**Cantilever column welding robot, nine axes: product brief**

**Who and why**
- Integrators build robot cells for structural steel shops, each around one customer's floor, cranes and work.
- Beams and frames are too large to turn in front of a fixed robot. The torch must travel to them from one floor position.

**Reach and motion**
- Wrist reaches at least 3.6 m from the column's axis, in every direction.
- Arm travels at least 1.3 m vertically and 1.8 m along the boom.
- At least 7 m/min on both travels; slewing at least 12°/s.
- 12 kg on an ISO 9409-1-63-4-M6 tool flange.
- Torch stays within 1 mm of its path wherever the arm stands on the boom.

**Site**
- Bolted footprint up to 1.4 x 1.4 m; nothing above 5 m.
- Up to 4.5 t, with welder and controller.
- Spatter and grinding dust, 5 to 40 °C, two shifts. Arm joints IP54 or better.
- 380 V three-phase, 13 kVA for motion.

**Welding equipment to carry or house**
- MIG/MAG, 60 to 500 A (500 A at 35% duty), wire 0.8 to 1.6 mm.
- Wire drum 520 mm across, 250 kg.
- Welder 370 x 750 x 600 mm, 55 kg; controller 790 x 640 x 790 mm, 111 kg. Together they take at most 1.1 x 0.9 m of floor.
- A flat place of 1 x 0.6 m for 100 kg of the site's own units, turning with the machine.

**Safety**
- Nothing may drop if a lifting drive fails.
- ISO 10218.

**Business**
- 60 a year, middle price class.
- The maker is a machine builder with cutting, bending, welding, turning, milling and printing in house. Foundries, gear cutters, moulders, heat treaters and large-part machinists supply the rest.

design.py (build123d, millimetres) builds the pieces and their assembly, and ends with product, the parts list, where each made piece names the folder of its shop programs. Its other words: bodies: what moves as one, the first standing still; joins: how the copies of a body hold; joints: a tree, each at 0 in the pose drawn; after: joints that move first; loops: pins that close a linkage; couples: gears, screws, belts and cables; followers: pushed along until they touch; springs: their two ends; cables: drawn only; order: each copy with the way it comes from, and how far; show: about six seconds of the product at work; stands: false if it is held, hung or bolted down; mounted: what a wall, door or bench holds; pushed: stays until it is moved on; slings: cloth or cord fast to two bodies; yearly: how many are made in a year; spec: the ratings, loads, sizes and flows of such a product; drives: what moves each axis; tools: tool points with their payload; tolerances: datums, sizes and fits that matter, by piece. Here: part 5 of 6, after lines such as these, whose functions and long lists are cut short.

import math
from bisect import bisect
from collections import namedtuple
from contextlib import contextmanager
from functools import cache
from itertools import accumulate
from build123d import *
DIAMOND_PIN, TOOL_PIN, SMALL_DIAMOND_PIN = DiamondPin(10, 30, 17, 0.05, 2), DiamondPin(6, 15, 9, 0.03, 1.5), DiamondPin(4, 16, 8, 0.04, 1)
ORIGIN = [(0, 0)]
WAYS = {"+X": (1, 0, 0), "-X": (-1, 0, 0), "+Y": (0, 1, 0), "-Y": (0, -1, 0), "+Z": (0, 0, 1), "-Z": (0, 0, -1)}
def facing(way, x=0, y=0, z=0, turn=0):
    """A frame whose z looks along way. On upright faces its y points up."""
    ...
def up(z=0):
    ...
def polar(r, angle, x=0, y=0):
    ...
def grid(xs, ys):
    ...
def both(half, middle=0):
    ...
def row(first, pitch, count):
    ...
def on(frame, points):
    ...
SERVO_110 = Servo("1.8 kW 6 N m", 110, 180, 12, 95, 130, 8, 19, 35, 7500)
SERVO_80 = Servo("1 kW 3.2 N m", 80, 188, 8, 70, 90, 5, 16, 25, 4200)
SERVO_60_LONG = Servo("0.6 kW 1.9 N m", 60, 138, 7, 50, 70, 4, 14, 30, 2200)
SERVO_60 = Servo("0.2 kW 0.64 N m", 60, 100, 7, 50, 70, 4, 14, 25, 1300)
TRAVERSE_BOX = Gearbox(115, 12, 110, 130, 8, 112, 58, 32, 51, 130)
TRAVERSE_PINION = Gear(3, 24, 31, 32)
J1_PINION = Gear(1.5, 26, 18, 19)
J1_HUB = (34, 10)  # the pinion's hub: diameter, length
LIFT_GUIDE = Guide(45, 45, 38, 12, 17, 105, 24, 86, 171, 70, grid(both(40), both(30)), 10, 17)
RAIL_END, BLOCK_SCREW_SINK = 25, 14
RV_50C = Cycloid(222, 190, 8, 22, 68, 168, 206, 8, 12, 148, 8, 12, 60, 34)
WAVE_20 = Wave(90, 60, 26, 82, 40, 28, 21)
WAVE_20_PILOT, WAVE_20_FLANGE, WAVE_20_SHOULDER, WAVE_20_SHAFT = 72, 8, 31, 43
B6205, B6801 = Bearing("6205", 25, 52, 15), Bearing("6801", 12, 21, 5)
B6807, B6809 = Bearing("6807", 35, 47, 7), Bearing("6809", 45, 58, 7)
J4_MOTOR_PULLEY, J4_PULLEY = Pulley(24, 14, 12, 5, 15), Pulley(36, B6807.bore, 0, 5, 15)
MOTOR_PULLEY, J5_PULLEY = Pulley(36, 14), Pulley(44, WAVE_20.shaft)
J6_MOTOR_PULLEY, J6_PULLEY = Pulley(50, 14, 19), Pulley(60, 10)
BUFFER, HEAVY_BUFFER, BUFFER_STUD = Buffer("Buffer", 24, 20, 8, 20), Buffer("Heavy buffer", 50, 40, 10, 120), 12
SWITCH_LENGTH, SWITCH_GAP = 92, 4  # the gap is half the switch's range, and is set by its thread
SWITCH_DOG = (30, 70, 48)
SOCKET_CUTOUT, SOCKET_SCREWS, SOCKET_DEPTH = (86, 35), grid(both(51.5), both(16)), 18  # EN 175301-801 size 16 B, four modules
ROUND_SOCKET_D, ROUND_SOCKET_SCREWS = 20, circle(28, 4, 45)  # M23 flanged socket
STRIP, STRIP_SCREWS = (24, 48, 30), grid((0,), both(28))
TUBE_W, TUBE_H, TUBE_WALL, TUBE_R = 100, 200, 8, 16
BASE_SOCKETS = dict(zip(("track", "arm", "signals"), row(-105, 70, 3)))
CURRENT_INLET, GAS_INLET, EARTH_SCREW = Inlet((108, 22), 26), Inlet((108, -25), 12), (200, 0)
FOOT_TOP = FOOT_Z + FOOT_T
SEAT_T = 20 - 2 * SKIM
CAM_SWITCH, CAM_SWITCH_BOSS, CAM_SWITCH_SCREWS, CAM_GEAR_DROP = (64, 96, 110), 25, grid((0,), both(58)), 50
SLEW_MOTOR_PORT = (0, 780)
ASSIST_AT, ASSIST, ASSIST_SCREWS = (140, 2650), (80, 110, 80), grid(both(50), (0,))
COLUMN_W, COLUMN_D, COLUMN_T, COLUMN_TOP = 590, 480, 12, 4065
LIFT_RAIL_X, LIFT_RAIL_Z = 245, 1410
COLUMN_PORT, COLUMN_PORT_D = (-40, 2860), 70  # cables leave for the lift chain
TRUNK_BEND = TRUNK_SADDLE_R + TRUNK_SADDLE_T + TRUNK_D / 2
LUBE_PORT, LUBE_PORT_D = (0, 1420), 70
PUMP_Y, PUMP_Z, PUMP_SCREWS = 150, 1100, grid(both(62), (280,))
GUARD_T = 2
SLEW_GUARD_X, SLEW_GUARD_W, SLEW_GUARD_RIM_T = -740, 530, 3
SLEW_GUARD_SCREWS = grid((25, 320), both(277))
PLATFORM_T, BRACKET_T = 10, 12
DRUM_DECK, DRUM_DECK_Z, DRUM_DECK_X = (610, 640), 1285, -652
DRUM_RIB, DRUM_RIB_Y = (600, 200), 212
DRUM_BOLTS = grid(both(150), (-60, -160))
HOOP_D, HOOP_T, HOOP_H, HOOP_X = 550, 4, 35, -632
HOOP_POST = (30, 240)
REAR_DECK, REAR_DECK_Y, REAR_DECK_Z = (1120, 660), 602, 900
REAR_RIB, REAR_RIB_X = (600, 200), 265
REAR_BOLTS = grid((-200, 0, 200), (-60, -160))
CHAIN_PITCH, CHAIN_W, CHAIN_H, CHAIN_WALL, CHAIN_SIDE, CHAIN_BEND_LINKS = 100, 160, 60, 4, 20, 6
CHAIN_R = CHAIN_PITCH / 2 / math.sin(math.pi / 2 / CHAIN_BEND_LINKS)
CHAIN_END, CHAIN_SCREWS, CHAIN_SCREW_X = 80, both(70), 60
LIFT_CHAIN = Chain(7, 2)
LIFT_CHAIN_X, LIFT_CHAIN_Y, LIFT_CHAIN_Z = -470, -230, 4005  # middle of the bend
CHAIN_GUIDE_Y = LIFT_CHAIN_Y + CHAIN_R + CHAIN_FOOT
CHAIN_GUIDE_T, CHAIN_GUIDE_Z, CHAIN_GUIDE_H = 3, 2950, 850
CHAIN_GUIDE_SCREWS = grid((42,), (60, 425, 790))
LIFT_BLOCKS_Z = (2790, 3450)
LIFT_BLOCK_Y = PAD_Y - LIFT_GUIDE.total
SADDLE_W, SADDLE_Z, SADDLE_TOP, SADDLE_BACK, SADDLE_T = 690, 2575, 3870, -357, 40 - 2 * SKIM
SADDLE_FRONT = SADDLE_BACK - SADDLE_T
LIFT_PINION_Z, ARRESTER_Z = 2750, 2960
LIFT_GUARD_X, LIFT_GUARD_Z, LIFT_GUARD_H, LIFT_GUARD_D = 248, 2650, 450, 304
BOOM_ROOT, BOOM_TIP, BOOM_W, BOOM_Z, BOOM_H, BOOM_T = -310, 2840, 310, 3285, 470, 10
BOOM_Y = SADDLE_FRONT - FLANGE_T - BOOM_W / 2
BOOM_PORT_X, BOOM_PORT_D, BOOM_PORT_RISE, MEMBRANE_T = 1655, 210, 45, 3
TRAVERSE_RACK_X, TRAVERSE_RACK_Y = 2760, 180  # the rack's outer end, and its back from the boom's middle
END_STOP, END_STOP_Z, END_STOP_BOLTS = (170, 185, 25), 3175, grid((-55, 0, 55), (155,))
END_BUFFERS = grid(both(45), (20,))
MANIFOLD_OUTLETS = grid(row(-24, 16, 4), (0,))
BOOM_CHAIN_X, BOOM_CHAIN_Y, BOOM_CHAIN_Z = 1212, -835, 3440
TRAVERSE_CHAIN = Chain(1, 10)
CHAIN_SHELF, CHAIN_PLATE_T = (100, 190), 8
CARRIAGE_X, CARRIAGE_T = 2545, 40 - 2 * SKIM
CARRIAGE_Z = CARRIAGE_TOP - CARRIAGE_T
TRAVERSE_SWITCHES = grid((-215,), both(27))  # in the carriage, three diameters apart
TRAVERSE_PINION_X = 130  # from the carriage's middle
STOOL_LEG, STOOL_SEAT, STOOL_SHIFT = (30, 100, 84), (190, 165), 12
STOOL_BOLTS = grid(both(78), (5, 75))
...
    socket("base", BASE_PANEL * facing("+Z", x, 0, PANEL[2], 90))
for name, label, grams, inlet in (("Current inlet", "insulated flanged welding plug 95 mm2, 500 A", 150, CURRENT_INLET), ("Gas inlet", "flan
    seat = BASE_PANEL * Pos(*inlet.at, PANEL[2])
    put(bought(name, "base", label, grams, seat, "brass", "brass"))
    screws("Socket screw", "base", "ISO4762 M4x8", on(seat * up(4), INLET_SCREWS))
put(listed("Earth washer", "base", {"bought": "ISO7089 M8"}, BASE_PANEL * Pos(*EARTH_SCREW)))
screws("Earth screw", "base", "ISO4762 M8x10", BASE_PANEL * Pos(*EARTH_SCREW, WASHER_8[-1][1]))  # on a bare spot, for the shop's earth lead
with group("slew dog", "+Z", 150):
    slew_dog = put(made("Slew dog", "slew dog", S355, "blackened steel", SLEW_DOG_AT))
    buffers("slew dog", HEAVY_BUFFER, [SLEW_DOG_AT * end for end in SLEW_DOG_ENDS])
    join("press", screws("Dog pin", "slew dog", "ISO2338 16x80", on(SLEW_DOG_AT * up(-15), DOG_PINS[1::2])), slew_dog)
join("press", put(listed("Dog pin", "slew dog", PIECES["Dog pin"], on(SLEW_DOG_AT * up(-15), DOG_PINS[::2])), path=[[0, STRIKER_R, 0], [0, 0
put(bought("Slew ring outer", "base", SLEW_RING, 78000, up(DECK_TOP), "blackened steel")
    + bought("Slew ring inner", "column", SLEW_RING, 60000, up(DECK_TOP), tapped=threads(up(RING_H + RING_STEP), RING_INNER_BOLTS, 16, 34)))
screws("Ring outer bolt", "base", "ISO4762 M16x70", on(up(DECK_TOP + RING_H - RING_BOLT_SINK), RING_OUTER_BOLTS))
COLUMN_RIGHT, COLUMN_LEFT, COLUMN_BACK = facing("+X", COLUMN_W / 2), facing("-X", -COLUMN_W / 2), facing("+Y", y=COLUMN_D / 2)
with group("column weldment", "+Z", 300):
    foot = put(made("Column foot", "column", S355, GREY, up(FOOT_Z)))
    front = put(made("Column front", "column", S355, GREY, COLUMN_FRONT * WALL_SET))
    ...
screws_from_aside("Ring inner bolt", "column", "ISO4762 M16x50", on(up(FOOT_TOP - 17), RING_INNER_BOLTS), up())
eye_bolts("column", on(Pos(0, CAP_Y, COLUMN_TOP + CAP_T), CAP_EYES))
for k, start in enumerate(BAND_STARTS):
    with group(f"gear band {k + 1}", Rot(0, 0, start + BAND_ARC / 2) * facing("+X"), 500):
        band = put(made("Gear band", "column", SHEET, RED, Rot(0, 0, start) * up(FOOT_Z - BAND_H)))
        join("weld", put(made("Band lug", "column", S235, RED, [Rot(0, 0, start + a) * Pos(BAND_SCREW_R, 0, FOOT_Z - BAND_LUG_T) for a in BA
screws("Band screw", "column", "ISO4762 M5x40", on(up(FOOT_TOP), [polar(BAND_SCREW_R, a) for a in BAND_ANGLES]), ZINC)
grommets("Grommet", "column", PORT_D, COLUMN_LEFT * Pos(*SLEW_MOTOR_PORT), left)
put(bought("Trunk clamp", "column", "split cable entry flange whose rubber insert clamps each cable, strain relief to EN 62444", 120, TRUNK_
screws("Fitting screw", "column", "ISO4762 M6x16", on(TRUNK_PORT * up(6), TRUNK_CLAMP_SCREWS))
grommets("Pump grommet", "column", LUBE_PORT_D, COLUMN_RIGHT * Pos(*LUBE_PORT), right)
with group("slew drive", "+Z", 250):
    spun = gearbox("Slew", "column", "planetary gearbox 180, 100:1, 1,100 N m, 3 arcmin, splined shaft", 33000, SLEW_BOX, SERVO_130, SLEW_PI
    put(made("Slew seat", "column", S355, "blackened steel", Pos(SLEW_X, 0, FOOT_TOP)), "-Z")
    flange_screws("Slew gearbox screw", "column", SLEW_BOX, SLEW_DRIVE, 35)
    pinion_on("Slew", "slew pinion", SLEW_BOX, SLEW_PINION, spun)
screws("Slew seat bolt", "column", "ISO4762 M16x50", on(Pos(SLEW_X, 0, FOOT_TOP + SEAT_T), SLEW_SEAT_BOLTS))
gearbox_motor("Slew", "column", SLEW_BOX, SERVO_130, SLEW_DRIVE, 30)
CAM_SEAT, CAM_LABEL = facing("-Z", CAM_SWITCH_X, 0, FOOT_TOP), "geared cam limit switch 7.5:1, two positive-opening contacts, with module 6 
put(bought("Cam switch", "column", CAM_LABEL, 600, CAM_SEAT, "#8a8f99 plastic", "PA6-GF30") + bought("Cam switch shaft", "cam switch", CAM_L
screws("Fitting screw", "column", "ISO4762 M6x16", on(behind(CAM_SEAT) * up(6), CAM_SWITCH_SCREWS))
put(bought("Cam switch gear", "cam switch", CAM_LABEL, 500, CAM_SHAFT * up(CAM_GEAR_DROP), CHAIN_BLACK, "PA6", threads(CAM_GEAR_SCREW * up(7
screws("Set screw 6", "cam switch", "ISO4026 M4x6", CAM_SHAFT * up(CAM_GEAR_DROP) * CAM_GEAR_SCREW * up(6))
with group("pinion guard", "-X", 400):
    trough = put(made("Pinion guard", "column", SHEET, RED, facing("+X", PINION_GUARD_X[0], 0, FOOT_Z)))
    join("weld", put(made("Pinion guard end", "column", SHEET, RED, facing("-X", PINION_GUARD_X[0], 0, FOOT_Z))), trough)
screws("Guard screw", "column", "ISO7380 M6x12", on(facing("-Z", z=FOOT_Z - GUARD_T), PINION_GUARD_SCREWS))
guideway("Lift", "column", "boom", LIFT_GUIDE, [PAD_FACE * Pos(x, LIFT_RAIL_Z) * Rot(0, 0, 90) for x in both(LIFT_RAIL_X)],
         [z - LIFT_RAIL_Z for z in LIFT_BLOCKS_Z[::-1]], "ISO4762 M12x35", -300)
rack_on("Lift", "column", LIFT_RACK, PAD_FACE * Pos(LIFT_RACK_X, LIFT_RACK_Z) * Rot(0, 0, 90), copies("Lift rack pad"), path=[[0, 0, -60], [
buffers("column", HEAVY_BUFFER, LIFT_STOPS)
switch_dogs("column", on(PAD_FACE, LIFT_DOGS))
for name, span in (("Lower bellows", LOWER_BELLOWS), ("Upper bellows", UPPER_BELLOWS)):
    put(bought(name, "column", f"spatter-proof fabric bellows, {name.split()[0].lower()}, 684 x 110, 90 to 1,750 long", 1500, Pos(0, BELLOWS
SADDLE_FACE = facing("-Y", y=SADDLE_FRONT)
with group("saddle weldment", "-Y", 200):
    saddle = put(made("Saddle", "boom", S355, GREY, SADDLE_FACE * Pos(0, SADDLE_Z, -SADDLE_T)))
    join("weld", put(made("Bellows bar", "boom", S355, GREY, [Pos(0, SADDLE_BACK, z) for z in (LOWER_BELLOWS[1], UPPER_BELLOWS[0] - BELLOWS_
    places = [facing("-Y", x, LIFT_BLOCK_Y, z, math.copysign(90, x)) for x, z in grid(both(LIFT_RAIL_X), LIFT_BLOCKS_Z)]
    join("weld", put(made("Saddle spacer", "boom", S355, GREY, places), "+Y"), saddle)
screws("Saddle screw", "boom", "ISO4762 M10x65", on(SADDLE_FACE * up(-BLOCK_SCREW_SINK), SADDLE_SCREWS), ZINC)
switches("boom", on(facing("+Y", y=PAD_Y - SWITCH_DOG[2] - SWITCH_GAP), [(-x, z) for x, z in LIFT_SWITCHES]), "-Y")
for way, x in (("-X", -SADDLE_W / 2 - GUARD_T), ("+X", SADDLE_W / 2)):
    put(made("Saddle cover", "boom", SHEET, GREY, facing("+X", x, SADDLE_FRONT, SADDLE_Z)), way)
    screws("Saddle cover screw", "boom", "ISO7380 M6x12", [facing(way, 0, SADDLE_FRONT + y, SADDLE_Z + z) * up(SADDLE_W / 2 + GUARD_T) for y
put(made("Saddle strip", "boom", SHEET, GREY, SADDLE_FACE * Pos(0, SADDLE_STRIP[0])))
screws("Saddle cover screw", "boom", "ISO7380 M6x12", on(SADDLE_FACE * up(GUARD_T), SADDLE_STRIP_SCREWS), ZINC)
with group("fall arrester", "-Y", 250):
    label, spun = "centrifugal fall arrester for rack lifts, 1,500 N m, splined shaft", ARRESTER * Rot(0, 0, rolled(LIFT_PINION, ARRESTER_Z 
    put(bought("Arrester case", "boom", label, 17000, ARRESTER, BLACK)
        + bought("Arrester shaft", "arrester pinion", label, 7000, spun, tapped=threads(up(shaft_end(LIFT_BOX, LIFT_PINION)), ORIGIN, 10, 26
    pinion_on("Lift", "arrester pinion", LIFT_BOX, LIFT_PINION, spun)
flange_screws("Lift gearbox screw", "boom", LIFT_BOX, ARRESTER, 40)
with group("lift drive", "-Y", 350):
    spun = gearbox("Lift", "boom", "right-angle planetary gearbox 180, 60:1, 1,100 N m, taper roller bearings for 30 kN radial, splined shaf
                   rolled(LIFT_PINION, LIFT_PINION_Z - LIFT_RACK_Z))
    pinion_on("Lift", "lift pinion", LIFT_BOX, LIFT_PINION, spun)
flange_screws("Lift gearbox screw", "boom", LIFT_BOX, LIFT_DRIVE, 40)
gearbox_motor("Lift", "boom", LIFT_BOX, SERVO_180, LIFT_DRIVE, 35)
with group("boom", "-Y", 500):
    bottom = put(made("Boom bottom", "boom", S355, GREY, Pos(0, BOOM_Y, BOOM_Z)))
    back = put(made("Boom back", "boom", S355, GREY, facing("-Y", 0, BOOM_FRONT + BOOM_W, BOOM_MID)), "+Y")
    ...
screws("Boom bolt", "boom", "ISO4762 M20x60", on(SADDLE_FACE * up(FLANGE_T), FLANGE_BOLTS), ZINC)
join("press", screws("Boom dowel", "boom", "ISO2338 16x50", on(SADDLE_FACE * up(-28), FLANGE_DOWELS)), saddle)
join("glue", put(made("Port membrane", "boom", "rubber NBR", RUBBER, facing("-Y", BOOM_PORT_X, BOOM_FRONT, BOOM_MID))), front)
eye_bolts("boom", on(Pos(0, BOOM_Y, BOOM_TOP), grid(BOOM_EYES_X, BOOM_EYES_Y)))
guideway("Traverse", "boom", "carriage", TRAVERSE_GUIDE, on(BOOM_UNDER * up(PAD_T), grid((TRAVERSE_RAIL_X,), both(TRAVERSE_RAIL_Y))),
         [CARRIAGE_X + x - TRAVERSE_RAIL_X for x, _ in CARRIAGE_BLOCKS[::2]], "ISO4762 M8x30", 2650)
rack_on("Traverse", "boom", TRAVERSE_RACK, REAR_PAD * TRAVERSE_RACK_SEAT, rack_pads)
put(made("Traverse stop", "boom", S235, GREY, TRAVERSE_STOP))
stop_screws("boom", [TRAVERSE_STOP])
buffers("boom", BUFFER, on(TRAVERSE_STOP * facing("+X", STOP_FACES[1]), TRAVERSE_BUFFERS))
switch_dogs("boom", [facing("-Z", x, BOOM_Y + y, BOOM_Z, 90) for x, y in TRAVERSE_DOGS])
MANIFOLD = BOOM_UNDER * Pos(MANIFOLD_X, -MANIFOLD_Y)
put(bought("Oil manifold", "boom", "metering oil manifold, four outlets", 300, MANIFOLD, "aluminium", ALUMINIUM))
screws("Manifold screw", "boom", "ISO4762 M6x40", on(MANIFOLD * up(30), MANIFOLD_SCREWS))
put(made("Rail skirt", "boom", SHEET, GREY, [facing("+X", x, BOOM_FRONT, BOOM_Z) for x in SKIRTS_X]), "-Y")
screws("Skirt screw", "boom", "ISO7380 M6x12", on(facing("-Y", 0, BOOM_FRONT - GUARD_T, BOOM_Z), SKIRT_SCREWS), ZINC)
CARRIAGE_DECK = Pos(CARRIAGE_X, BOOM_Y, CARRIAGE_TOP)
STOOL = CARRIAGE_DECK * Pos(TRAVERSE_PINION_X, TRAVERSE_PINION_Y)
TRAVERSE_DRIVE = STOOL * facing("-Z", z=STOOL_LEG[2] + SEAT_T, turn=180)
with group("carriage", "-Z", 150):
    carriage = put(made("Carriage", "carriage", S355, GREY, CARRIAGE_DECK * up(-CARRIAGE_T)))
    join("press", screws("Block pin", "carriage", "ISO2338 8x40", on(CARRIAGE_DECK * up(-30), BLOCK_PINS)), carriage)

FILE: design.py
screws("Carriage screw", "carriage", "ISO4762 M8x35", on(CARRIAGE_DECK * facing("-Z", z=BLOCK_SCREW_SINK - CARRIAGE_T), CARRIAGE_SCREWS))
switches("carriage", on(Pos(CARRIAGE_X, BOOM_Y, BOOM_Z - SWITCH_DOG[2] - SWITCH_GAP), TRAVERSE_SWITCHES), "-Z")
END_PLATE = facing("+X", BOOM_TIP, BOOM_Y, END_STOP_Z)
with group("end stop", "+X", 100):
    put(made("End stop", "boom", S355, GREY, END_PLATE))
    buffers("boom", BUFFER, [behind(p) for p in on(END_PLATE, END_BUFFERS)])
screws("End stop bolt", "boom", "ISO4762 M12x25", on(END_PLATE * up(END_STOP[2] - 13), END_STOP_BOLTS), ZINC)
put(made("Stool leg", "carriage", S235, "blackened steel", on(STOOL, [(a[0], (a[1] + b[1]) / 2) for a, b in (STOOL_BOLTS[:2], STOOL_BOLTS[2:])])), "+Y")
put(made("Traverse seat", "carriage", S355, "blackened steel", STOOL * up(STOOL_LEG[2])), "+Y", 200)
screws("Stool bolt", "carriage", "ISO4762 M10x120", on(STOOL * up(STOOL_LEG[2] + SEAT_T), STOOL_BOLTS))
with group("traverse drive", "+Z", 600):
    spun = gearbox("Traverse", "carriage", "planetary gearbox 115, 25:1, 310 N m", 9000, TRAVERSE_BOX, SERVO_80, TRAVERSE_PINION, TRAVERSE_DRIVE,
                   -90 - rolled(TRAVERSE_PINION, TRAVERSE_RACK_X - CARRIAGE_X - TRAVERSE_PINION_X))
    pinion_on("Traverse", "traverse pinion", TRAVERSE_BOX, TRAVERSE_PINION, spun)
flange_screws("Traverse gearbox screw", "carriage", TRAVERSE_BOX, TRAVERSE_DRIVE, 30)
gearbox_motor("Traverse", "carriage", TRAVERSE_BOX, SERVO_80, TRAVERSE_DRIVE, 20)
with group("chain carrier", "-Z", 200):
    duct = put(made("Cable duct", "carriage", S355, GREY, facing("-Y", TRAY_X, DUCT_Y, TRAY_Z)))
    join("weld", put(made("Chain tray", "carriage", S355, GREY, facing("+X", TRAY_X, BOOM_CHAIN_Y, TRAY_Z)), "+Z"), duct)
put(listed("Duct screw", "carriage", {"bought": "ISO4762 M8x20"},
           [facing("-X", TRAY_X - DUCT_T, BOOM_Y + y, CARRIAGE_Z + z) for y, z in DUCT_SCREWS]), travel=200)
ARM_PINS = ARM * up(-DIAMOND_PIN.shank)
join("press", screws("Arm dowel", "carriage", "ISO2338 10x30", on(ARM_PINS, ARM_DOWELS[:1])), carriage)
join("glue", diamond_pin("Arm diamond pin", "carriage", DIAMOND_PIN, ARM_PINS, ARM_DOWELS[1]), carriage)

# ---------------------------------------------------------------- arm, built upright and turned over

ELBOW = ARM * Pos(J2_X, 0, J2_Z + LOWER_ARM)
WRIST = ELBOW * Pos(FOREARM, 0, ELBOW_RISE)
LOWER_LINK = ARM * Pos(J2_X, 0, J2_Z) * ALONG_Z.location
J1_MOTOR = ARM * facing("+Z", J1_MOTOR_X, 0, BARREL_TOP, 90)
J4_PLATE, J4_UNIT = ELBOW * J4_BACK, ELBOW * J4_AXIS * up(J4_BULKHEAD[1])
J4_MOTOR, J4_BELT_RISE = J4_PLATE * Pos(-J4_MOTOR_Y, 0, -J4_SLIDE[2]), up(J4_REAR - J4_PULLEY_X)
J5_UNIT, J6_UNIT = WRIST * facing("-Y", y=WRIST_SEAT), WRIST * facing("-X", WRIST_NOSE + WAVE_20.length)
J5_MOTOR, J6_MOTOR = (WRIST * facing("-Y", x, FOREARM_FACE, WRIST_MOTOR_Z, -90) for x in (J5_MOTOR_X, J6_MOTOR_X))
J5_CENTRES, J6_CENTRES = (math.hypot(x, WRIST_MOTOR_Z) for x in (J5_MOTOR_X, J6_MOTOR_X))
WRIST_MOTOR_PLUG = servo_plug(SERVO_60) * Rot(0, 0, 180)
TOOL = WRIST * facing("+X", TOOL_X)
J1_REDUCER, J2_REDUCER, J3_REDUCER = (f"{kind} with main bearings and oil seal" for kind in (
    "hollow cycloidal reducer 50C, 32.54:1, 490 N m,", "cycloidal reducer 80N, 121:1, 784 N m,", "cycloidal reducer 25N, 126:1, 245 N m,"))
J4_REDUCER = "hollow strain wave reducer size 32, 50:1, sealed, with crossed-roller bearing"


def pitch_drive(axis, label, grams, barrel, link, frame, case_screw, motor_screw):
    """Reducer, motor and collar in the barrel of J2 or J3."""
    unit, motor = barrel.unit, frame * up(barrel.motor_face)
    with group(f"{axis} reducer", frame, 150):
        cycloid(axis, label, grams, unit, link, "lower arm", frame * up(barrel.seat))
    screws(f"{axis} case screw", link, f"ISO4762 M{unit.screw}x{case_screw}", on(frame * up(barrel.seat + unit.flange), case_screws(unit)))
    with group(f"{axis} motor", behind(frame), 200):
        servo(axis, link, barrel.servo, motor)
        put(bought(f"{axis} input gear", f"{axis} rotor", label, round(grams * 0.025), motor))
        screws("Input gear screw", f"{axis} rotor", "ISO4762 M5x20", motor * up(barrel.servo.reach + 9))
    flange_screws(f"{axis} motor screw", link, barrel.servo, motor, motor_screw)
    grease_plugs(link, barrel_plugs(frame, barrel))
    collar = behind(frame * up(barrel.back))
    put(made(f"{axis} motor collar", link, ALUMINIUM, BLACK, collar), travel=200)
    screws("Collar screw", link, "ISO7380 M5x20", on(collar * up(COLLAR_T), collar_screws(barrel)))


def head_screws(axis, head, frame, length):
    unit = head.barrel.unit
    screws(f"{axis} output screw", "lower arm", f"ISO4762 M{unit.out_screw}x{length}", on(frame * up(head.floor), output_screws(unit)))
    put(made(f"{axis} cap", "lower arm", ALUMINIUM, YELLOW, frame * up(head.cap_seat)))
    screws("Cap screw", "lower arm", "ISO7380 M5x12", on(frame * up(head.cap_seat + HEAD_CAP_T), cap_screws(head)))

with group("arm", "-Z", 200):
    turret = put(made("Turret", "turret", IRON, YELLOW, ARM))
    join("press", put(bought("J1 shaft seal", "turret", "radial shaft seal 45 x 60 x 8", 15, ARM * up(TURRET_SEAT), RUBBER, "rubber NBR"), behind(ARM)), turret)
    with group("J1 reducer", behind(ARM), 150):
        cycloid("J1", J1_REDUCER, 15000, RV_50C, "carriage", "turret", ARM * up(CASE_TOP))
    screws("J1 output screw", "turret", "ISO4762 M8x70", on(ARM * facing("-Z", z=CASE_TOP + 2 - RV_50C.spigot + J1_CARRIER_SINK), output_screws(RV_50C)))
    with group("J1 gear case", behind(ARM), 200):
        case = put(made("J1 gear case", "carriage", IRON, BLACK, ARM))
        with group("J1 cable tube", ARM, 160):
            cable_tube = put(made("J1 cable tube", "carriage", RACK_STEEL, STEEL, ARM * up(BARREL_TOP)))
            wheel = put(bought("J1 centre gear", "J1 input", J1_REDUCER, 1400, ARM * up(J1_GEAR_Z)))
            for k in (1, 0):
                join("press", bearing(B6809, "J1 input", "carriage", ARM * up(J1_GEAR_Z + k * B6809.width), behind(ARM))[:1], wheel)
            put(made("J1 bearing spacer", "carriage", RACK_STEEL, STEEL, ARM * facing("-Z", z=J1_GEAR_Z)))
        join("press", cable_tube, case)
    screws("J1 case screw", "carriage", "ISO4762 M8x70", on(ARM * facing("-Z", z=BARREL_TOP), J1_CASE_SCREWS))
    with group("J1 motor", behind(ARM), 100):
        servo("J1", "carriage", SERVO_110, J1_MOTOR)
        gear = J1_MOTOR * up(J1_GEAR_Z - 1 - BARREL_TOP)
        put(made("J1 pinion", "J1 rotor", GEAR_STEEL, STEEL, gear))
        screws("Set screw 6", "J1 rotor", "ISO4026 M4x6", gear * facing("-X", -J1_PINION.bore / 2 - 6, 0, -J1_HUB[1] / 2))
    flange_screws("J1 motor screw", "carriage", SERVO_110, J1_MOTOR, 25)
    put(made("Arm base", "carriage", "ductile iron", BLACK, ARM), behind(ARM), 250)
    screws("Gear case screw", "carriage", "ISO4762 M8x35", on(ARM * facing("-Z", z=BARREL_TOP - BARREL_LIP), CASE_SCREWS))
    hard_stops("carriage", [ARM * J1_STOP])
    grease_plugs("carriage", [ARM * mouth for mouth in J1_PLUGS])
    dog = ARM * facing("-Z", DOG_X, 0, TURRET_Z)
    put(made("J1 stop dog", "turret", S235, "blackened steel", dog), ARM * facing("+X"))
    screws("Dog screw", "turret", "ISO4762 M8x55", on(dog * up(DOG[2] - 9), DOG_SCREWS))
    outside = ARM * PANEL_FACE * up(PANEL[2])
    with group("arm panel", outside, 100):
        panel = put(made("Arm panel", "carriage", S235, BLACK, ARM * PANEL_FACE))
        board("Battery board", "carriage", behind(ARM * PANEL_FACE * PANEL_BOARD))
        arm_socket = socket("carriage", outside * PANEL_SOCKET)
        grommets("Grommet", "carriage", PORT_D, outside * Pos(*PANEL_PORT), panel)
        put(bought("Signal socket", "carriage", "screened M23 connector, 19 poles, with angled plug", 110, outside * Pos(*PANEL_SIGNALS), "nickel", "brass"))
        screws("Signal socket screw", "carriage", "ISO4762 M3x8", on(outside * Pos(*PANEL_SIGNALS, 3), ROUND_SOCKET_SCREWS))
    screws("Panel screw", "carriage", "ISO7380 M5x12", on(outside, PANEL_SCREWS))
    put(bought("Plug hood", "carriage", PIECES["Socket"]["bought"], 320, outside * PANEL_SOCKET, "#8a8f99 paint", "aluminium A380"))

    pitch_drive("J2", J2_REDUCER, 9500, J2_BARREL, "turret", ARM * J2_AXIS, 40, 25)
    lower_arm = put(made("Lower arm", "lower arm", IRON, YELLOW, LOWER_LINK))
    head_screws("J2", J2_HEAD, ARM * J2_AXIS, 35)
    hard_stops("lower arm", [LOWER_LINK * facing("-Z", x, 0, z) for x, z in LOWER_ARM_STOPS])
    grommets("Grommet", "lower arm", PORT_D, [LOWER_LINK * facing("-Y", *port) for port in LOWER_ARM_PORTS], lower_arm)

    with group("elbow", behind(ELBOW * J3_AXIS), 150):
        put(made("Elbow", "elbow", CAST_ALUMINIUM, YELLOW, ELBOW))
        pitch_drive("J3", J3_REDUCER, 3900, J3_BARREL, "elbow", ELBOW * J3_AXIS, 30, 16)
    earth = LOWER_LINK * Pos(J3_HEAD.x, 0, J3_HEAD.floor)
    put(bought("Earth lock washer", "lower arm", "serrated lock washer DIN 6798 A 5.3", 0.3, earth, ZINC), travel=50)
    put(bought("Earth lug", "lower arm", "crimp ring lug DIN 46234 5-2.5", 1, earth * up(LOCK_WASHER_T), "tin", "copper"), travel=50)
    screws("Arm earth screw", "lower arm", "ISO4762 M5x8", earth * up(LOCK_WASHER_T + 1))
    head_screws("J3", J3_HEAD, ELBOW * J3_AXIS, 30)

    with group("forearm", J4_UNIT, 300):
        forearm = put(made("Forearm", "forearm", CAST_ALUMINIUM, YELLOW, WRIST))
        put(bought("J4 reducer case", "elbow", J4_REDUCER, 1500, J4_UNIT, tapped=threads(up(14), WAVE_32_FIXED, 5, 14))
            + bought("J4 reducer output", "forearm", J4_REDUCER, 1100, J4_UNIT)
            + bought("J4 wave generator", "J4 input", J4_REDUCER, 500, J4_UNIT, tapped=threads(up(-11), J4_TUBE_SCREWS, 3, 9)), behind(J4_UNIT))
        screws("J4 output screw", "forearm", "ISO4762 M5x25", on(behind(J4_UNIT * up(34)), WAVE_32_SCREWS))
        tube = ELBOW * facing("-X", J4_SHAFT_END, 0, ELBOW_RISE)
        input_tube = put(made("J4 input tube", "J4 input", RACK_STEEL, STEEL, tube))
        screws("Input tube screw", "J4 input", "ISO4762 M3x12", on(tube * up(5), J4_TUBE_SCREWS))
        guard_tube = put(made("J4 guard tube", "forearm", S235, "blackened steel", WRIST * facing("-X", FOREARM_HUB)), travel=250)
        join("glue", guard_tube, forearm)
    screws("J4 case screw", "elbow", "ISO4762 M5x25", on(behind(ELBOW * J4_AXIS * up(J4_BULKHEAD[0])), WAVE_32_FIXED))
    pins = J4_PLATE * up(-SMALL_DIAMOND_PIN.shank)
    join("press", screws("Small dowel", "elbow", "ISO2338 4x16", on(pins, J4_PLATE_DOWELS[:1])), copies("Elbow"))
    join("glue", diamond_pin("Small diamond pin", "elbow", SMALL_DIAMOND_PIN, pins, J4_PLATE_DOWELS[1]), copies("Elbow"))
    with group("J4 motor plate", J4_PLATE, 200):
        plate = put(made("J4 motor plate", "elbow", ALUMINIUM, YELLOW, J4_PLATE))
        join_pairs("press", bearing(B6807, "elbow", "J4 input", J4_PLATE, behind(J4_PLATE)), plate + input_tube)
        for port, name in enumerate(("Small grommet", "Motor lead grommet")):
            sizes = " + ".join(str(lead.d) for lead in PORT_LEADS.values() if lead.port == port)
            grommets(name, "elbow", SMALL_PORT_D, J4_PLATE * Pos(*J4_PLATE_PORTS[port], J4_PLATE_T), plate, f"slit sealing grommet IP67, cables {sizes},")
        put(made("Feeder bracket", "elbow", ALUMINIUM, YELLOW, J4_PLATE))
        screws("Feeder screw", "elbow", "ISO4762 M8x30", [behind(p) for p in on(J4_PLATE, FEEDER_BAR_SCREWS)])
    screws("J4 plate screw", "elbow", "ISO4762 M5x25", on(J4_PLATE * up(J4_PLATE_T), J4_PLATE_SCREWS))
    with group("J4 motor", behind(J4_MOTOR), 200):
        put(made("J4 motor slide", "elbow", S235, BLACK, J4_MOTOR))
        servo("J4", "elbow", SERVO_60_LONG, J4_MOTOR * Rot(0, 0, 90))
        flange_screws("Wrist motor screw", "elbow", SERVO_60_LONG, J4_MOTOR, 12)
        pulley("J4 motor pulley", "J4 rotor", J4_MOTOR_PULLEY, J4_MOTOR * Rot(0, 0, 90) * up(J4_SLIDE[2]) * J4_BELT_RISE, 6)
    screws("Motor plate screw", "elbow", "ISO4762 M4x12", on(behind(J4_MOTOR), J4_SLIDE_SLOTS))
    pulley_key("J4 input", tube * key_seat(J4_PULLEY.bore, J4_KEY_Z))
    pulley("J4 pulley", "J4 input", J4_PULLEY, J4_PLATE * J4_BELT_RISE, 6)
    belt("J4", "elbow", J4_PULLEY, J4_MOTOR_PULLEY, -J4_MOTOR_Y, J4_PLATE * J4_BELT_RISE)
    put(made("J4 belt cover", "elbow", "PA12", YELLOW, J4_PLATE * up(J4_PLATE_T)))
    screws("J4 cover screw", "elbow", "ISO4762 M4x16", on(J4_PLATE * up(J4_PLATE_T + 8), J4_COVER_SCREWS))
    join("press", put(bought("Edge bush", "forearm", "push-on cable grommet for a 28 tube", 2, WRIST * facing("-X", FOREARM_HUB - GUARD_TUBE[2]), RUBBER, "rubber NBR"), travel=30), guard_tube)
    feeder_seat = facing("+Y", y=FEEDER[1][1])
    put(bought("Wire feeder", "elbow", "insulated four-roll robot wire feeder 24 V, 0.8 to 1.6 mm, with gas valve", 3000, J4_PLATE, MOTOR_BLACK,
               tapped=threads(feeder_seat, FEEDER_BOLTS, 8, 12)))
    screws("Feeder screw", "elbow", "ISO4762 M8x30", on(J4_PLATE * feeder_seat * up(FEEDER_BAR[1]), FEEDER_BOLTS))
    lid = ELBOW * CHAMBER_AXIS * up(CHAMBER_Y)
    with group("chamber cover", lid, 100):
        put(made("Chamber cover", "elbow", ALUMINIUM, BLACK, lid))
        board("Brake board", "elbow", behind(lid) * CHAMBER_BOARD)
        put(bought("Plug strip", "elbow", "keyed plug-in terminal block, five plugs, 500 V 16 A", 45, behind(lid) * CHAMBER_STRIP, "#8a8f99 plastic", "PA6"))
        screws("Strip screw", "elbow", "ISO4762 M3x10", on(behind(lid) * CHAMBER_STRIP * up(4), STRIP_SCREWS))
    screws("Chamber screw", "elbow", "ISO7380 M4x20", on(lid * up(CHAMBER_COVER_T), CHAMBER_SCREWS))

    driven, idle = WRIST * facing("-Y"), WRIST * facing("+Y")
    with group("wrist", TOOL, 200):
        wrist = put(made("Wrist", "wrist", CAST_ALUMINIUM, YELLOW, WRIST))
        thrust_side = bearing(B6801, "wrist", "J6 shaft", driven * up(WRIST_ROOM), idle)
    wave_20("J5", 100, "forearm", "wrist", J5_UNIT, J5_UNIT, J5_OUTPUT)
    screws("Wrist reducer screw", "forearm", "ISO4762 M3x16", on(J5_UNIT * up(WAVE_20.length), WAVE_20_SCREWS))
    join("glue", diamond_pin("Small diamond pin", "wrist", SMALL_DIAMOND_PIN, driven * up(WRIST_ROOM), J5_DOWELS[0], idle), wrist)
    put(listed("J5 output screw", "wrist", {"bought": "ISO4762 M4x16"}, on(idle * up(-WRIST_ROOM), J5_OUTPUT)))
    bevel = put(bought("Bevel pinion", "J6 shaft", f"bevel pinion shaft, module 1.5, {BEVEL_PINION} teeth", 130, driven), idle, 200)
    join_pairs("press", thrust_side, wrist + bevel)
    belt_side = bearing(B6801, "J5 input", "J6 shaft", J5_UNIT * up(WAVE_20_SHAFT - B6801.width), driven)
    join("glue", belt_side[:1], copies("J5 wave generator"))  # retaining compound
    join("press", belt_side[1:], bevel)
    horn = put(made("Cable horn", "wrist", "PA12", CHAIN_BLACK, WRIST), idle)
    screws("Horn screw", "wrist", "ISO4026 M5x20", WRIST * HORN_SCREW * up(-5))
    sleeve = put(made("J6 guard tube", "wrist", "stainless steel 304", "stainless steel", WRIST * facing("+X")))
    join("glue", horn, wrist, sleeve)  # bedded in sealing adhesive, so that the grease stays in
    with group("trunnion", idle, 150):
        trunnion = put(made("Wrist trunnion", "forearm", ALUMINIUM, YELLOW, idle * up(FOREARM_PAD)))
        rings = bearing(B6205, "wrist", "forearm", idle * up(WRIST_HALF - B6205.width), driven)
        join("press", rings[1:], trunnion)
    join("glue", rings[:1], wrist)  # the outer ring slides in with retaining compound, so that no force goes through the balls
    screws("Trunnion screw", "forearm", "ISO4762 M5x30", on(idle * up(FOREARM_PAD + TRUNNION_H - 10), TRUNNION_SCREWS))
    with group("J6 reducer", TOOL, 150):
        wave_20("J6", 50, "wrist", "tool", J6_UNIT, TOOL, J6_OUTPUT)
        crown = WRIST * facing("+X", turn=180)
        put(bought("Bevel crown", "J6 input", f"hollow bevel gear, module 1.5, {BEVEL_CROWN} teeth, keyed", 330, crown, tapped=threads(CROWN_SCREW * up(6), ORIGIN, 4, 6)), J6_UNIT)
        screws("Set screw 6", "J6 input", "ISO4026 M4x6", crown * CROWN_SCREW * up(6))
    screws("Wrist reducer screw", "wrist", "ISO4762 M3x16", on(behind(J6_UNIT * up(WAVE_20.length - WAVE_20_FLANGE)), WAVE_20_SCREWS))
    grease_plugs("wrist", [WRIST * mouth for mouth in WRIST_PLUGS])
    pulley_key("J6 shaft", driven * key_seat(J6_PULLEY.bore, -J6_KEY_Y))
    for axis, motor, x, y, centres, name, driver, wheel, plate_at in (
            ("J5", J5_MOTOR, J5_MOTOR_X, J5_BELT_Y, J5_CENTRES, "Motor pulley", MOTOR_PULLEY, J5_PULLEY, Rot(0, 0, 90)),
            ("J6", J6_MOTOR, J6_MOTOR_X, J6_BELT_Y, J6_CENTRES, "J6 motor pulley", J6_MOTOR_PULLEY, J6_PULLEY, Rot(0, 0, 90) * up(MOTOR_PLATE_T) * Rot(0, 180, 0))):
        with group(f"{axis} motor", motor, 200):
            put(made("Wrist motor plate", "forearm", S235, ZINC, motor * plate_at))
            servo(axis, "forearm", SERVO_60, motor)
            flange_screws("Wrist motor screw", "forearm", SERVO_60, motor, 12)
            pulley(name, f"{axis} rotor", driver, motor * up(FOREARM_FACE - y), 6)
        pulley(f"{axis} pulley", "J5 input" if axis == "J5" else "J6 shaft", wheel, driven * up(-y), 5 if axis == "J5" else 16)
    for axis, motor in (("J5", J5_MOTOR), ("J6", J6_MOTOR)):
        plug = bought("Motor plug", "forearm", "angled push-pull hybrid motor plug with rubber skirt", 15, motor * WRIST_MOTOR_PLUG, RUBBER, "TPU")
        join("snap", put(plug), DRIVERS[axis][:1])
    screws("Motor plate screw", "forearm", "ISO4762 M4x12", on(WRIST * FOREARM_SIDE * up(MOTOR_PLATE_T), MOTOR_PLATE_SCREWS))
    for axis, x, y, centres, driver, wheel in (("J5", J5_MOTOR_X, J5_BELT_Y, J5_CENTRES, MOTOR_PULLEY, J5_PULLEY), ("J6", J6_MOTOR_X, J6_BELT_Y, J6_CENTRES, J6_MOTOR_PULLEY, J6_PULLEY)):
        belt(axis, "forearm", wheel, driver, centres, driven * up(-y) * Rot(0, 0, math.degrees(math.atan2(WRIST_MOTOR_Z, x))))
    put(made("Wrist belt cover", "forearm", "PA12", YELLOW, WRIST), driven)
    screws("Belt cover screw", "forearm", "ISO4762 M4x30", on(WRIST * FOREARM_SIDE * up(BELT_COVER_GRIP), BELT_COVER_SCREWS))
    put(listed("J6 O-ring", "tool", {"bought": f"ORING {J6_GUARD[0]}x{J6_SEAL_CORD}"}, TOOL * up(J6_SEAL_CORD / 2 - TOOL_FLANGE_T)), travel=40)
    with group("tool flange", TOOL, 150):
        tool_flange = put(made("Tool flange", "tool", "stainless steel 304", "stainless steel", TOOL * up(-TOOL_FLANGE_T)))
        join("glue", diamond_pin("Small diamond pin", "tool", SMALL_DIAMOND_PIN, J6_UNIT * up(-SMALL_DIAMOND_PIN.shank - 1), J6_DOWELS[0]), tool_flange)
        join("glue", diamond_pin("Tool pin", "tool", TOOL_PIN, TOOL * up(-TOOL_PIN.shank), TORCH_PIN[0]), tool_flange)
    screws("Tool flange screw", "tool", "ISO4762 M4x16", on(TOOL * up(-7), J6_OUTPUT))
put(listed("Arm bolt", "carriage", {"bought": "ISO4762 M16x60"}, on(ARM * up(ARM_BOLT_SEAT), ARM_BOLTS[:2])), path=[[0, 0, -65], [0, 500, 0]])
put(listed("Arm bolt", "carriage", {"bought": "ISO4762 M16x60"}, on(ARM * up(ARM_BOLT_SEAT), ARM_BOLTS[2:])), path=[[0, 0, -65], [0, -900, 0]])

TORCH = "MIG/MAG robot torch 500 A at 35 % duty, with collision sensor and holder"
put(bought("Collision sensor", "tool", TORCH, 750, TOOL, "aluminium", ALUMINIUM))
screws("Torch screw", "tool", "ISO4762 M6x20", on(TOOL * up(12), TORCH_SCREWS))
put(bought("Torch holder", "tool", TORCH, 750, TOOL, BLACK, ALUMINIUM))
put(bought("Torch neck", "tool", TORCH, 900, TOOL * up(MOUNT_L), "chrome", "brass"))

# ---------------------------------------------------------------- platforms, chains and guards

DRUM_WALL, REAR_WALL = COLUMN_LEFT * Pos(0, DRUM_DECK_Z - PLATFORM_T), COLUMN_BACK * Pos(0, REAR_DECK_Z - PLATFORM_T)
SLEW_GUARD = Pos(SLEW_GUARD_X, 0, FOOT_TOP + SLEW_GUARD_RIM_T)
with group("slew guard", "-X", 600):
    rim = put(made("Slew guard rim", "column", S235, RED, SLEW_GUARD * up(-SLEW_GUARD_RIM_T)))
    hood = put(made("Slew guard hood", "column", SHEET, RED, SLEW_GUARD * facing("-Y")), "+Z")
    sides = made("Slew guard side", "column", SHEET, RED, [SLEW_GUARD * facing("-Y", y=y + GUARD_T / 2) for y in both((SLEW_GUARD_W - GUARD_T) / 2)])
    join("weld", put(sides, "+Z", 700), rim, hood)
    join("weld", hood, rim)
screws("Guard screw", "column", "ISO7380 M6x12", on(SLEW_GUARD, SLEW_GUARD_SCREWS))


def platform(name, wall, rib_offset, deck_at):
    bracket = put(made(f"{name} bracket", "column", S235, GREY, wall))
    ribs = put(made(f"{name} rib", "column", S235, GREY, [wall * Pos(x + PLATFORM_T / 2, 0, BRACKET_T) * Rot(0, -90, 0) for x in both(rib_offset)]), wall)
    plate = put(made(f"{name} deck", "column", S235, GREY, deck_at * up(-PLATFORM_T)))
    join("weld", ribs, bracket, plate)
    return plate

with group("drum platform", "-X", 100):
    plate = platform("Drum", DRUM_WALL, DRUM_RIB_Y, Pos(DRUM_DECK_X, 0, DRUM_DECK_Z))
    holder = Pos(HOOP_X, 0, DRUM_DECK_Z)
    low = put(made("Drum hoop", "column", S235, GREY, holder))
    posts = put(made("Hoop post", "column", S235, GREY, [holder * Rot(0, 0, a) * facing("+X", HOOP_D / 2 + HOOP_T) for a in row(0, 90, 4)]))
    high = put(made("Drum hoop", "column", S235, GREY, holder * up(HOOP_POST[1] - HOOP_H)))
    join("weld", posts, low, high, plate)
    join("weld", low, plate)
with group("rear platform", "+Y", 100):
    platform("Rear", REAR_WALL, REAR_RIB_X, Pos(0, REAR_DECK_Y, REAR_DECK_Z))
screws("Platform bolt", "column", "ISO4762 M12x25", on(DRUM_WALL * up(BRACKET_T), DRUM_BOLTS) + on(REAR_WALL * up(BRACKET_T), REAR_BOLTS))

PUMP, PUMP_LABEL = COLUMN_RIGHT * Pos(PUMP_Y, PUMP_Z), "electric lubrication pump 24 V 30 W with 2 l tank"
put(bought("Pump tank", "column", PUMP_LABEL, 2500, PUMP, "#8d8798 plastic") + bought("Pump head", "column", PUMP_LABEL, 1500, PUMP, BLACK))
screws("Pump screw", "column", "ISO4762 M6x16", on(PUMP * up(4), PUMP_SCREWS))

CHAIN_GUIDE_AT = Pos(-COLUMN_W / 2, CHAIN_GUIDE_Y, CHAIN_GUIDE_Z)
put(made("Lift chain guide", "column", S235, GREY, CHAIN_GUIDE_AT), "-X")
screws("Chain guide screw", "column", "ISO4762 M8x16", [CHAIN_GUIDE_AT * facing("-X", -CHAIN_GUIDE_T, y, z) for y, z in CHAIN_GUIDE_SCREWS])
CONDUIT_INLET = COLUMN_LEFT * Pos(*ASSIST_AT)
put(bought("Conduit inlet", "column", "insulated wire inlet with constant-torque assist drive, 24 V", 1200, CONDUIT_INLET, CHAIN_BLACK, "PA6-GF30"))
screws("Fitting screw", "column", "ISO4762 M6x16", on(CONDUIT_INLET * up(6), ASSIST_SCREWS))

# Each chain: its links, the frame of its bend, the links that hold its ends, and the way along x that its axis moves the moving end.
CHAINS = {"lift": (LIFT_CHAIN, facing("+X", LIFT_CHAIN_X, LIFT_CHAIN_Y, LIFT_CHAIN_Z, -90), "column", "boom", -1),
          "traverse": (TRAVERSE_CHAIN, facing("-Y", BOOM_CHAIN_X, BOOM_CHAIN_Y, BOOM_CHAIN_Z), "boom", "carriage", 1)}


def chain_bodies(axis):
    chain, _, fixed, moving, _ = CHAINS[axis]
    return [fixed, *(f"{axis} chain {k + 1}" for k in range(sum(chain) + CHAIN_BEND_LINKS)), moving]


def chain_places(axis):
    chain, frame = CHAINS[axis][:2]
    pins = chain_pins(chain)
    return [frame * Pos(pin) * Rot(0, 0, angle) for pin, angle in zip([pins[0] + Vector(CHAIN_PITCH, 0), *pins], chain_headings(chain))]


def chain_end(link, place, moving, side, plate):
    holes = grid((0,), CHAIN_SCREWS)
    tapped = [t for way in ("-Y", "+Y") for t in threads(chain_foot(moving, way), holes, 6, 20)]
    name = "moving" if moving else "fixed"
    put(bought(f"Chain {name} end", link, f"{name} end link for cable chain 160 x 60, with strain-relief comb", 220, place, CHAIN_BLACK, "PA6-GF30", tapped), behind(place * chain_foot(moving, side)), 100)
    put(listed("Chain screw", link, {"bought": "ISO7380 M6x16", "finish": ZINC}, on(place * chain_foot(moving, side) * up(plate), holes)), travel=100)


for axis, side, plates in (("lift", "-Y", (CHAIN_GUIDE_T, CHAIN_PLATE_T)), ("traverse", "+Y", (CHAIN_PLATE_T, TRAY_T))):
    first, *between, last = zip(chain_bodies(axis), chain_places(axis))
    chain_end(*first, False, side, plates[0])
    chain_end(*last, True, "-Y", plates[1])
    for link, place in between:
        put(bought("Chain link", link, "closed cable chain 160 x 60, snap-together link of pitch 100", 260, place, CHAIN_BLACK, "PA6-GF30"), in_place="opened")

with group("lift guard", "-Y", 400):
    hood = put(made("Lift guard hood", "boom", SHEET, RED, facing("+X", 0, SADDLE_FRONT, LIFT_GUARD_Z)))
    join("weld", put(made("Lift guard right", "boom", SHEET, RED, Pos(LIFT_GUARD_X, SADDLE_FRONT, LIFT_GUARD_Z)), "+X"), hood)
    join("weld", put(made("Lift guard left", "boom", SHEET, RED, Pos(-LIFT_GUARD_X, SADDLE_FRONT, LIFT_GUARD_Z)), "-X"), hood)
screws("Guard screw", "boom", "ISO7380 M6x12", on(SADDLE_FACE * up(GUARD_T), LIFT_GUARD_HOLES[1:]))

# ---------------------------------------------------------------- rack with welder and controller

STAND = Pos(STAND_X, STAND_Y)
POST_X, POST_Y = both((STAND_W - POST) / 2), both((STAND_D - POST) / 2)
with group("rack", "+X", 1200):
    stand_posts = put(made("Stand post", "base", S235, GREY, on(STAND * up((STAND_H - SHELF_T) / 2), grid(POST_X, POST_Y))))
    for height in (*SHELVES, STAND_H):
        level = STAND * up(height - SHELF_T - POST / 2)
        rails = []
        for k in (0, 1):
            rails += put(made("Stand long rail", "base", S235, GREY, level * facing("+X", y=POST_Y[k])), ("-Y", "+Y")[k])
            join("weld", rails[-1:], stand_posts[k::2])
            rails += put(made("Stand short rail", "base", S235, GREY, level * facing("-Y", POST_X[k])), ("-X", "+X")[k])
            join("weld", rails[-1:], stand_posts[2 * k:2 * k + 2])
        join("weld", put(made("Stand shelf", "base", S235, GREY, level * up(POST / 2)), travel=STAND_H), rails)
    join_pairs("weld", put(made("Post cap", "base", S235, GREY, on(STAND * up(STAND_H - SHELF_T), grid(POST_X, POST_Y)))), stand_posts)

WELDER_SEAT, WELDER_LABEL = Pos(*WELDER_AT, SHELVES[1]), "MIG/MAG inverter welder 380 V 31 kVA, 60 to 500 A"
put(bought("Welder case", "base", WELDER_LABEL, 50000, WELDER_SEAT, "#1420b8 paint") + bought("Welder front", "base", WELDER_LABEL, 4000, WELDER_SEAT, "#24242c plastic")
    + bought("Welder mat", "base", WELDER_LABEL, 500, WELDER_SEAT, "#2c2c36 plastic")
    + bought("Welder knob", "base", WELDER_LABEL, 40, on(WELDER_SEAT * facing("-Y"), grid((-95, 0, 95), (268,))), "aluminium"), "-Y", 900)
CABINET_SEAT, CABINET_LABEL = Pos(*CABINET_AT, SHELVES[0]), "nine-axis robot controller 380 V 13 kVA with breaker, fuses and safety board"
DOOR = CABINET_SEAT * facing("-Y")
CONTROL_THREAD = threads(up(-3), ORIGIN, 20, 12, male=True)
put(bought("Cabinet", "base", CABINET_LABEL, 110000, CABINET_SEAT, "#e2e9f8 paint",
           tapped=threads(facing("-Y"), CONTROLS, 20, 20) + threads(facing("-Y"), HANDLE_SCREWS, 4, 10)), "-Y", 900)
put(bought("Cabinet fascia", "base", "the controller's legend plate", 200, DOOR, "#b9bed2 plastic", "PC"))
put(bought("Main switch", "base", "main switch 380 V 32 A, three poles", 100, DOOR * Pos(MAIN_SWITCH_X, FASCIA_Z, 3), "#24242c plastic", "PA6", CONTROL_THREAD)
    + bought("Main switch handle", "base", "main switch 380 V 32 A, three poles", 40, DOOR * Pos(MAIN_SWITCH_X, FASCIA_Z, 11), "#c9cfe0 plastic", "PA6"))
put(bought("Cabinet button", "base", "panel push button 24 V", 15, on(DOOR * up(3), CONTROLS[1:]), "#24242c plastic", "PA6", CONTROL_THREAD))
put(bought("Door handle", "base", "the controller's door handle", 110, DOOR, "#e0502c plastic", "PA6"))
screws("Handle screw", "base", "ISO4762 M4x12", on(DOOR * up(5), HANDLE_SCREWS), ZINC)
join_pairs("rests", ["Cabinet-1", "Welder case-1"], copies("Stand shelf"))


# ================================================================ cables

CABLES = []
WORLD = Location()


def via(link, frame, *points):
    return [(link, (frame * Pos(*p)).position) for p in points]


def lane(line, across, u, v):
    """The corners of a cable that lies beside a harness's middle line: u along across, v square to it."""
    ways = [(b - a).normalized() for (_, a), (_, b) in zip(line, line[1:])]
    offset, beside = Vector(across) * u + ways[0].cross(Vector(across)) * v, []
    for (link, p), a, b in zip(line, [ways[0], *ways], [*ways, ways[-1]]):
        offset -= a * (offset.dot(a + b) / a.dot(a + b))
        beside.append((link, p + offset))
        offset -= b * offset.dot(b)
    return beside


def cable(d, line, finish=RUBBER, radius=None):
    """A cable along the corners given, which it rounds at the radius given, or at four diameters, where there is room."""
    legs = [b - a for (_, a), (_, b) in zip(line, line[1:])]
    wanted = [0, *((radius or 4 * d) * math.tan(math.radians(a.get_angle(b)) / 2) for a, b in zip(legs, legs[1:])), 0]
    room = [min(1, (leg.length - 1) / max(a + b, 1)) for leg, a, b in zip(legs, wanted, wanted[1:])]
    points = [(*line[0], legs[0])]
    for k, (link, p) in enumerate(line[1:-1]):
        back, a, b = wanted[k + 1] * min(room[k:k + 2]), legs[k].normalized(), legs[k + 1].normalized()
        points += [(link, p - a * back, a), (link, p + b * back, b)] if back > 1 else [(link, p, a + b)]
    points.append((*line[-1], legs[-1]))
    CABLES.append({"d": d, "finish": finish, "through": [[link, [round(c, 2) for c in p], [round(c, 4) for c in way.normalized()]] for link, p, way in points]})


def to_plug(axis, lead):
    """The last straight into a motor's plug."""
    link, size, frame = PLUGS[axis]
    return via(link, frame * servo_plug(size), (0, 0, lead), (0, 0, 0))


def through_chain(name):
    chain, frame = CHAINS[name][:2]
    return [p for link, pin in zip(chain_bodies(name)[1:], chain_pins(chain)) for p in via(link, frame, tuple(pin))]


# The trunk hangs from its clamp and saddle, and twists in the column as that slews. From there on it carries the wire conduit, so its bends are wide.
WIRE_R = 150
PORT_Y, PORT_Z = COLUMN_PORT
HANG_X, RISER_Y, DROP_Y = COLUMN_T - COLUMN_W / 2 + TRUNK_BEND, LIFT_CHAIN_Y + CHAIN_R, LIFT_CHAIN_Y - CHAIN_R
UNDER_HORN, BOOM_LANE_Y, U_TURN_X = 3415, BOOM_Y + 55, BOOM_PORT_X + 5
UNDERSIDE = Pos(CARRIAGE_X, BOOM_Y, CARRIAGE_Z)
IN_BASE = via("base", WORLD, (0, 160, TUBE_Z), (0, 0, TUBE_Z))
UP_COLUMN = via("column", WORLD, (0, 0, 1600), (HANG_X, PORT_Y, 2500), (HANG_X, PORT_Y, PORT_Z), (LIFT_CHAIN_X, PORT_Y, PORT_Z), (LIFT_CHAIN_X, RISER_Y, 3150))
OVER_TOP = through_chain("lift") + via("boom", WORLD, (LIFT_CHAIN_X, DROP_Y, 3690), (LIFT_CHAIN_X - 20, DROP_Y, UNDER_HORN))
ALONG_BOOM = via("boom", WORLD, (-270, BOOM_Y, UNDER_HORN), (1200, BOOM_LANE_Y, UNDER_HORN), (U_TURN_X, BOOM_LANE_Y, UNDER_HORN), (U_TURN_X, BOOM_CHAIN_Y, BOOM_CHAIN_Z + CHAIN_R))
IN_DUCT = via("carriage", UNDERSIDE, (-272, -275, 80), (-290, -205, -8), (-365, -100, -8), (-365, 95, 0), (-155, 120, -85))  # close round the arm's base, clear of the saddle
TRUNK = IN_BASE + UP_COLUMN + OVER_TOP + ALONG_BOOM + through_chain("traverse")[:-1] + IN_DUCT
AT_CHAIN, AT_HORN = len(IN_BASE + UP_COLUMN) - 1, len(IN_BASE + UP_COLUMN + OVER_TOP)
TRUNK_LANES = {"current": (0, 0), "lift": (-17, 0), "arm": (17, 0), "wrist": (8.5, 11.5), "traverse": (-8.5, 11.5), "gas": (0, 14), "signals": (-8.5, -11), "wire": (8.5, -11),
               "oil": (0, -13), "lift switches": (-18, 12), "traverse switches": (18, 12)}
ARM_PANEL = ARM * PANEL_FACE * up(PANEL[2])
HOOD, SIGNAL_PLUG = ARM_PANEL * PANEL_SOCKET, ARM_PANEL * Pos(*PANEL_SIGNALS)


def trunk(name, start=0, end=None):
    return lane(TRUNK, WAYS["+X"], *TRUNK_LANES[name])[start:end]


def from_base(x, y):
    return via("base", BASE_PANEL, (x, y, PANEL[2] - SOCKET_DEPTH), (x, y, -TUBE_W - 30))


def riser(x, z):
    """A lead of the column's own, up through the slewing ring beside the trunk."""
    return via("base", WORLD, (x, -45, TUBE_Z - 35)) + via("column", WORLD, (x, -45, z))


def to_switches(link, first, fork):
    """Splits a lead at the fork for a pair of limit switches, and gives that point."""
    for place in PLACES["Limit switch"][first:first + 2]:
        cable(5, fork + via(link, place, (0, 0, -SWITCH_LENGTH - 25), (0, 0, -SWITCH_LENGTH)))
    return fork


def to_pump(rise):
    return via("column", COLUMN_RIGHT * Pos(0, rise), (*LUBE_PORT, -150), (*LUBE_PORT, 14), (PUMP_Y - 50, PUMP_Z + 250, 14), (PUMP_Y - 20, PUMP_Z + 250, 14))


def trunk_cable(d, name, source, onward, end=None):
    cable(d, from_base(*source) + trunk(name, end=end) + onward, radius=WIRE_R)


TRACK_X, ARM_X, SIGNALS_X = BASE_SOCKETS.values()
trunk_cable(16, "arm", (ARM_X, 20), via("carriage", HOOD, (-15, 100, 50), (-15, 32, 50)))
trunk_cable(11, "wrist", (ARM_X, -20), via("carriage", HOOD, (15, 100, 50), (15, 32, 50)))
trunk_cable(10, "signals", (SIGNALS_X, 30), via("carriage", SIGNAL_PLUG, (-140, 70, 50), (0, 110, 50), (0, 32, 50)))
trunk_cable(11, "traverse", (TRACK_X, 0), via("carriage", UNDERSIDE, (-120, 300, -40), (-120, 300, 330)) + to_plug("traverse", 70))
trunk_cable(16, "lift", (TRACK_X, 25), via("boom", WORLD, (LIFT_CHAIN_X, -330, 3200), (LIFT_CHAIN_X, -330, LIFT_PINION_Z - 195)) + to_plug("lift", 95), AT_HORN - 1)
trunk_cable(6, "lift switches", (SIGNALS_X, 18), via("boom", SADDLE_FACE, (-400, 2975, 14)) + to_switches("boom", 0, via("boom", SADDLE_FACE, (-225, 2975, 14))), AT_HORN - 1)
trunk_cable(6, "traverse switches", (SIGNALS_X, 8), to_switches("carriage", 2, via("carriage", UNDERSIDE, (-245, 80, -55))), -1)
cable(6, to_pump(-8)[::-1] + trunk("oil", len(IN_BASE), len(IN_BASE) + 1), "white plastic")
cable(6, trunk("oil", len(IN_BASE), AT_HORN) + via("boom", MANIFOLD, (-220, 0, 15), (-50, 0, 15)), "white plastic", WIRE_R)
for k, (x, z) in enumerate(zip((-LIFT_RAIL_X, LIFT_RAIL_X, LIFT_RAIL_X, -LIFT_RAIL_X), sorted(2 * LIFT_BLOCKS_Z, reverse=True))):  # oil, round the saddle to each lift block
    outlet, level, beside, y = (MANIFOLD * Pos(*MANIFOLD_OUTLETS[k], 55)).position, BOOM_Z - 80 - 8 * k, -SADDLE_W / 2 - 20, LIFT_BLOCK_Y + 15
    cable(4, via("boom", WORLD, outlet, (outlet.X, outlet.Y, level), (beside, outlet.Y, level), (beside, y, level), (x, y, level),
                 (x, y, z + math.copysign(LIFT_GUIDE.block_length / 2, level - z))), "white plastic")
cable(13, from_base(TRACK_X, -25) + riser(-30, 560) + via("column", COLUMN_LEFT * Pos(*SLEW_MOTOR_PORT), (0, 0, -200), (0, 0, 30)) + to_plug("slew", 50))
cable(6, from_base(SIGNALS_X, -10) + riser(-12, 560) + via("column", COLUMN_LEFT * Pos(*SLEW_MOTOR_PORT), (11, 0, -200), (11, 0, 30), (125, -80, 130))
      + via("column", CAM_SEAT, (0, 125, -CAM_SWITCH[2] - 120), (0, 0, -CAM_SWITCH[2] - 50), (0, 0, -CAM_SWITCH[2])))
cable(5, from_base(SIGNALS_X, -20) + riser(25, 640) + via("column", WORLD, (145, 0, 900)) + to_pump(8))
trunk_cable(5, "wire", (SIGNALS_X, -30), via("column", CONDUIT_INLET, (-ASSIST[0] / 2 - 60, 0, 50), (-ASSIST[0] / 2, 0, 50)), AT_CHAIN)  # the assist drive's lead

# All of the arm's lines pass through J1. The harness goes on in a slack loop behind J2, inside the lower arm, and in a second loop behind J3.
# Wire, current, gas and the feeder's lead stay outside, taped together in one wide loop behind the lower arm
J1_LANES = {"wire": polar(14.5, 270), "current": polar(11, 200), "gas": polar(16.5, 140), "control": polar(16.5, 118), "encoders": polar(16, 93), "wrist": polar(14.5, 60),
            "J3": polar(14.5, 19), "J2": polar(13, 325)}
HARNESS = (via("turret", ARM, (0, 16, 440), (0, 16, 490), (-170, 180, 500))
           + via("lower arm", ARM, (-150, 190, 635), (60, 134, 665), (J2_X, 134, 665), (J2_X, 119, 855), (60, 119, 855), (-30, 168, 920))
           + via("elbow", ARM, (-30, 168, 1060), (60, 100, 1150)))
WINDOW = ELBOW * CHAMBER_AXIS * Pos(*CHAMBER_WINDOW_AT)


def through_j1(name, start=PANEL_Z, end=400):
    return via("carriage", ARM, (*J1_LANES[name], start)) + via("turret", ARM, (*J1_LANES[name], end))


def harness(u, v, start=0, end=None):
    return lane(HARNESS, heading(ARM * facing("+X")), u, v)[start:end]


def to_feeder(name):
    (x, y), inlet = J1_LANES[name], Pos(*FEEDER_INLETS[name], FEEDER[2][1] + 12)
    return via("lower arm", ARM, (x - 200, y + 345, 700)) + via("elbow", J4_PLATE * inlet, (-280, 55, 275), (0, 0, 125), (0, 0, 0))


def from_socket(frame, x, y, lead):
    return via("carriage", frame, (x, y, -SOCKET_DEPTH), (x, y, -SOCKET_DEPTH - lead))


def from_battery_board(name):
    return via("carriage", PLACES["Battery board"][0], (*BATTERY_SOCKETS[name], BOARD[2]), (*BATTERY_SOCKETS[name], 45))


def into_chamber(name, across, rise):
    """From behind the J4 plate, through one of its grommets and the window, to the plug strip."""
    _, port, (u, v) = PORT_LEADS[name]
    return (via("elbow", J4_PLATE * Pos(*J4_PLATE_PORTS[port]), (u, v, 46), (u, v, -26))
            + via("elbow", WINDOW, (across, rise, 58), (across, rise, CHAMBER_Y - STRIP[2])))


# The roller-lined wire conduit: the assist drive pushes the wire from the drum into it, and the feeder draws it out.
cable(10, via("column", CONDUIT_INLET, *((0, ASSIST[1] / 2 + y, ASSIST[2] / 2) for y in (20, 70))) + trunk("wire", AT_CHAIN, -len(IN_DUCT) - 3)
      + via("carriage", UNDERSIDE, (-560, -310, 90), (-280, -310, 85), (-280, -40, -55)) + through_j1("wire", 62, 540) + to_feeder("wire"), radius=WIRE_R)
for d, name, inlet, at in ((17, "current", CURRENT_INLET, (4, 0)), (6, "gas", GAS_INLET, (-9, 0))):
    port = via("carriage", ARM_PANEL * Pos(*PANEL_PORT) * Pos(*at), (-150, 0, 150 + 2 * at[0]), (0, 0, 150 + 2 * at[0]), (0, 0, -30))
    trunk_cable(d, name, inlet.at, port + through_j1(name, 50, 540) + to_feeder(name))
cable(6, from_socket(SIGNAL_PLUG, -4, 0, 40) + through_j1("control", 40, 540) + to_feeder("control"), radius=WIRE_R)
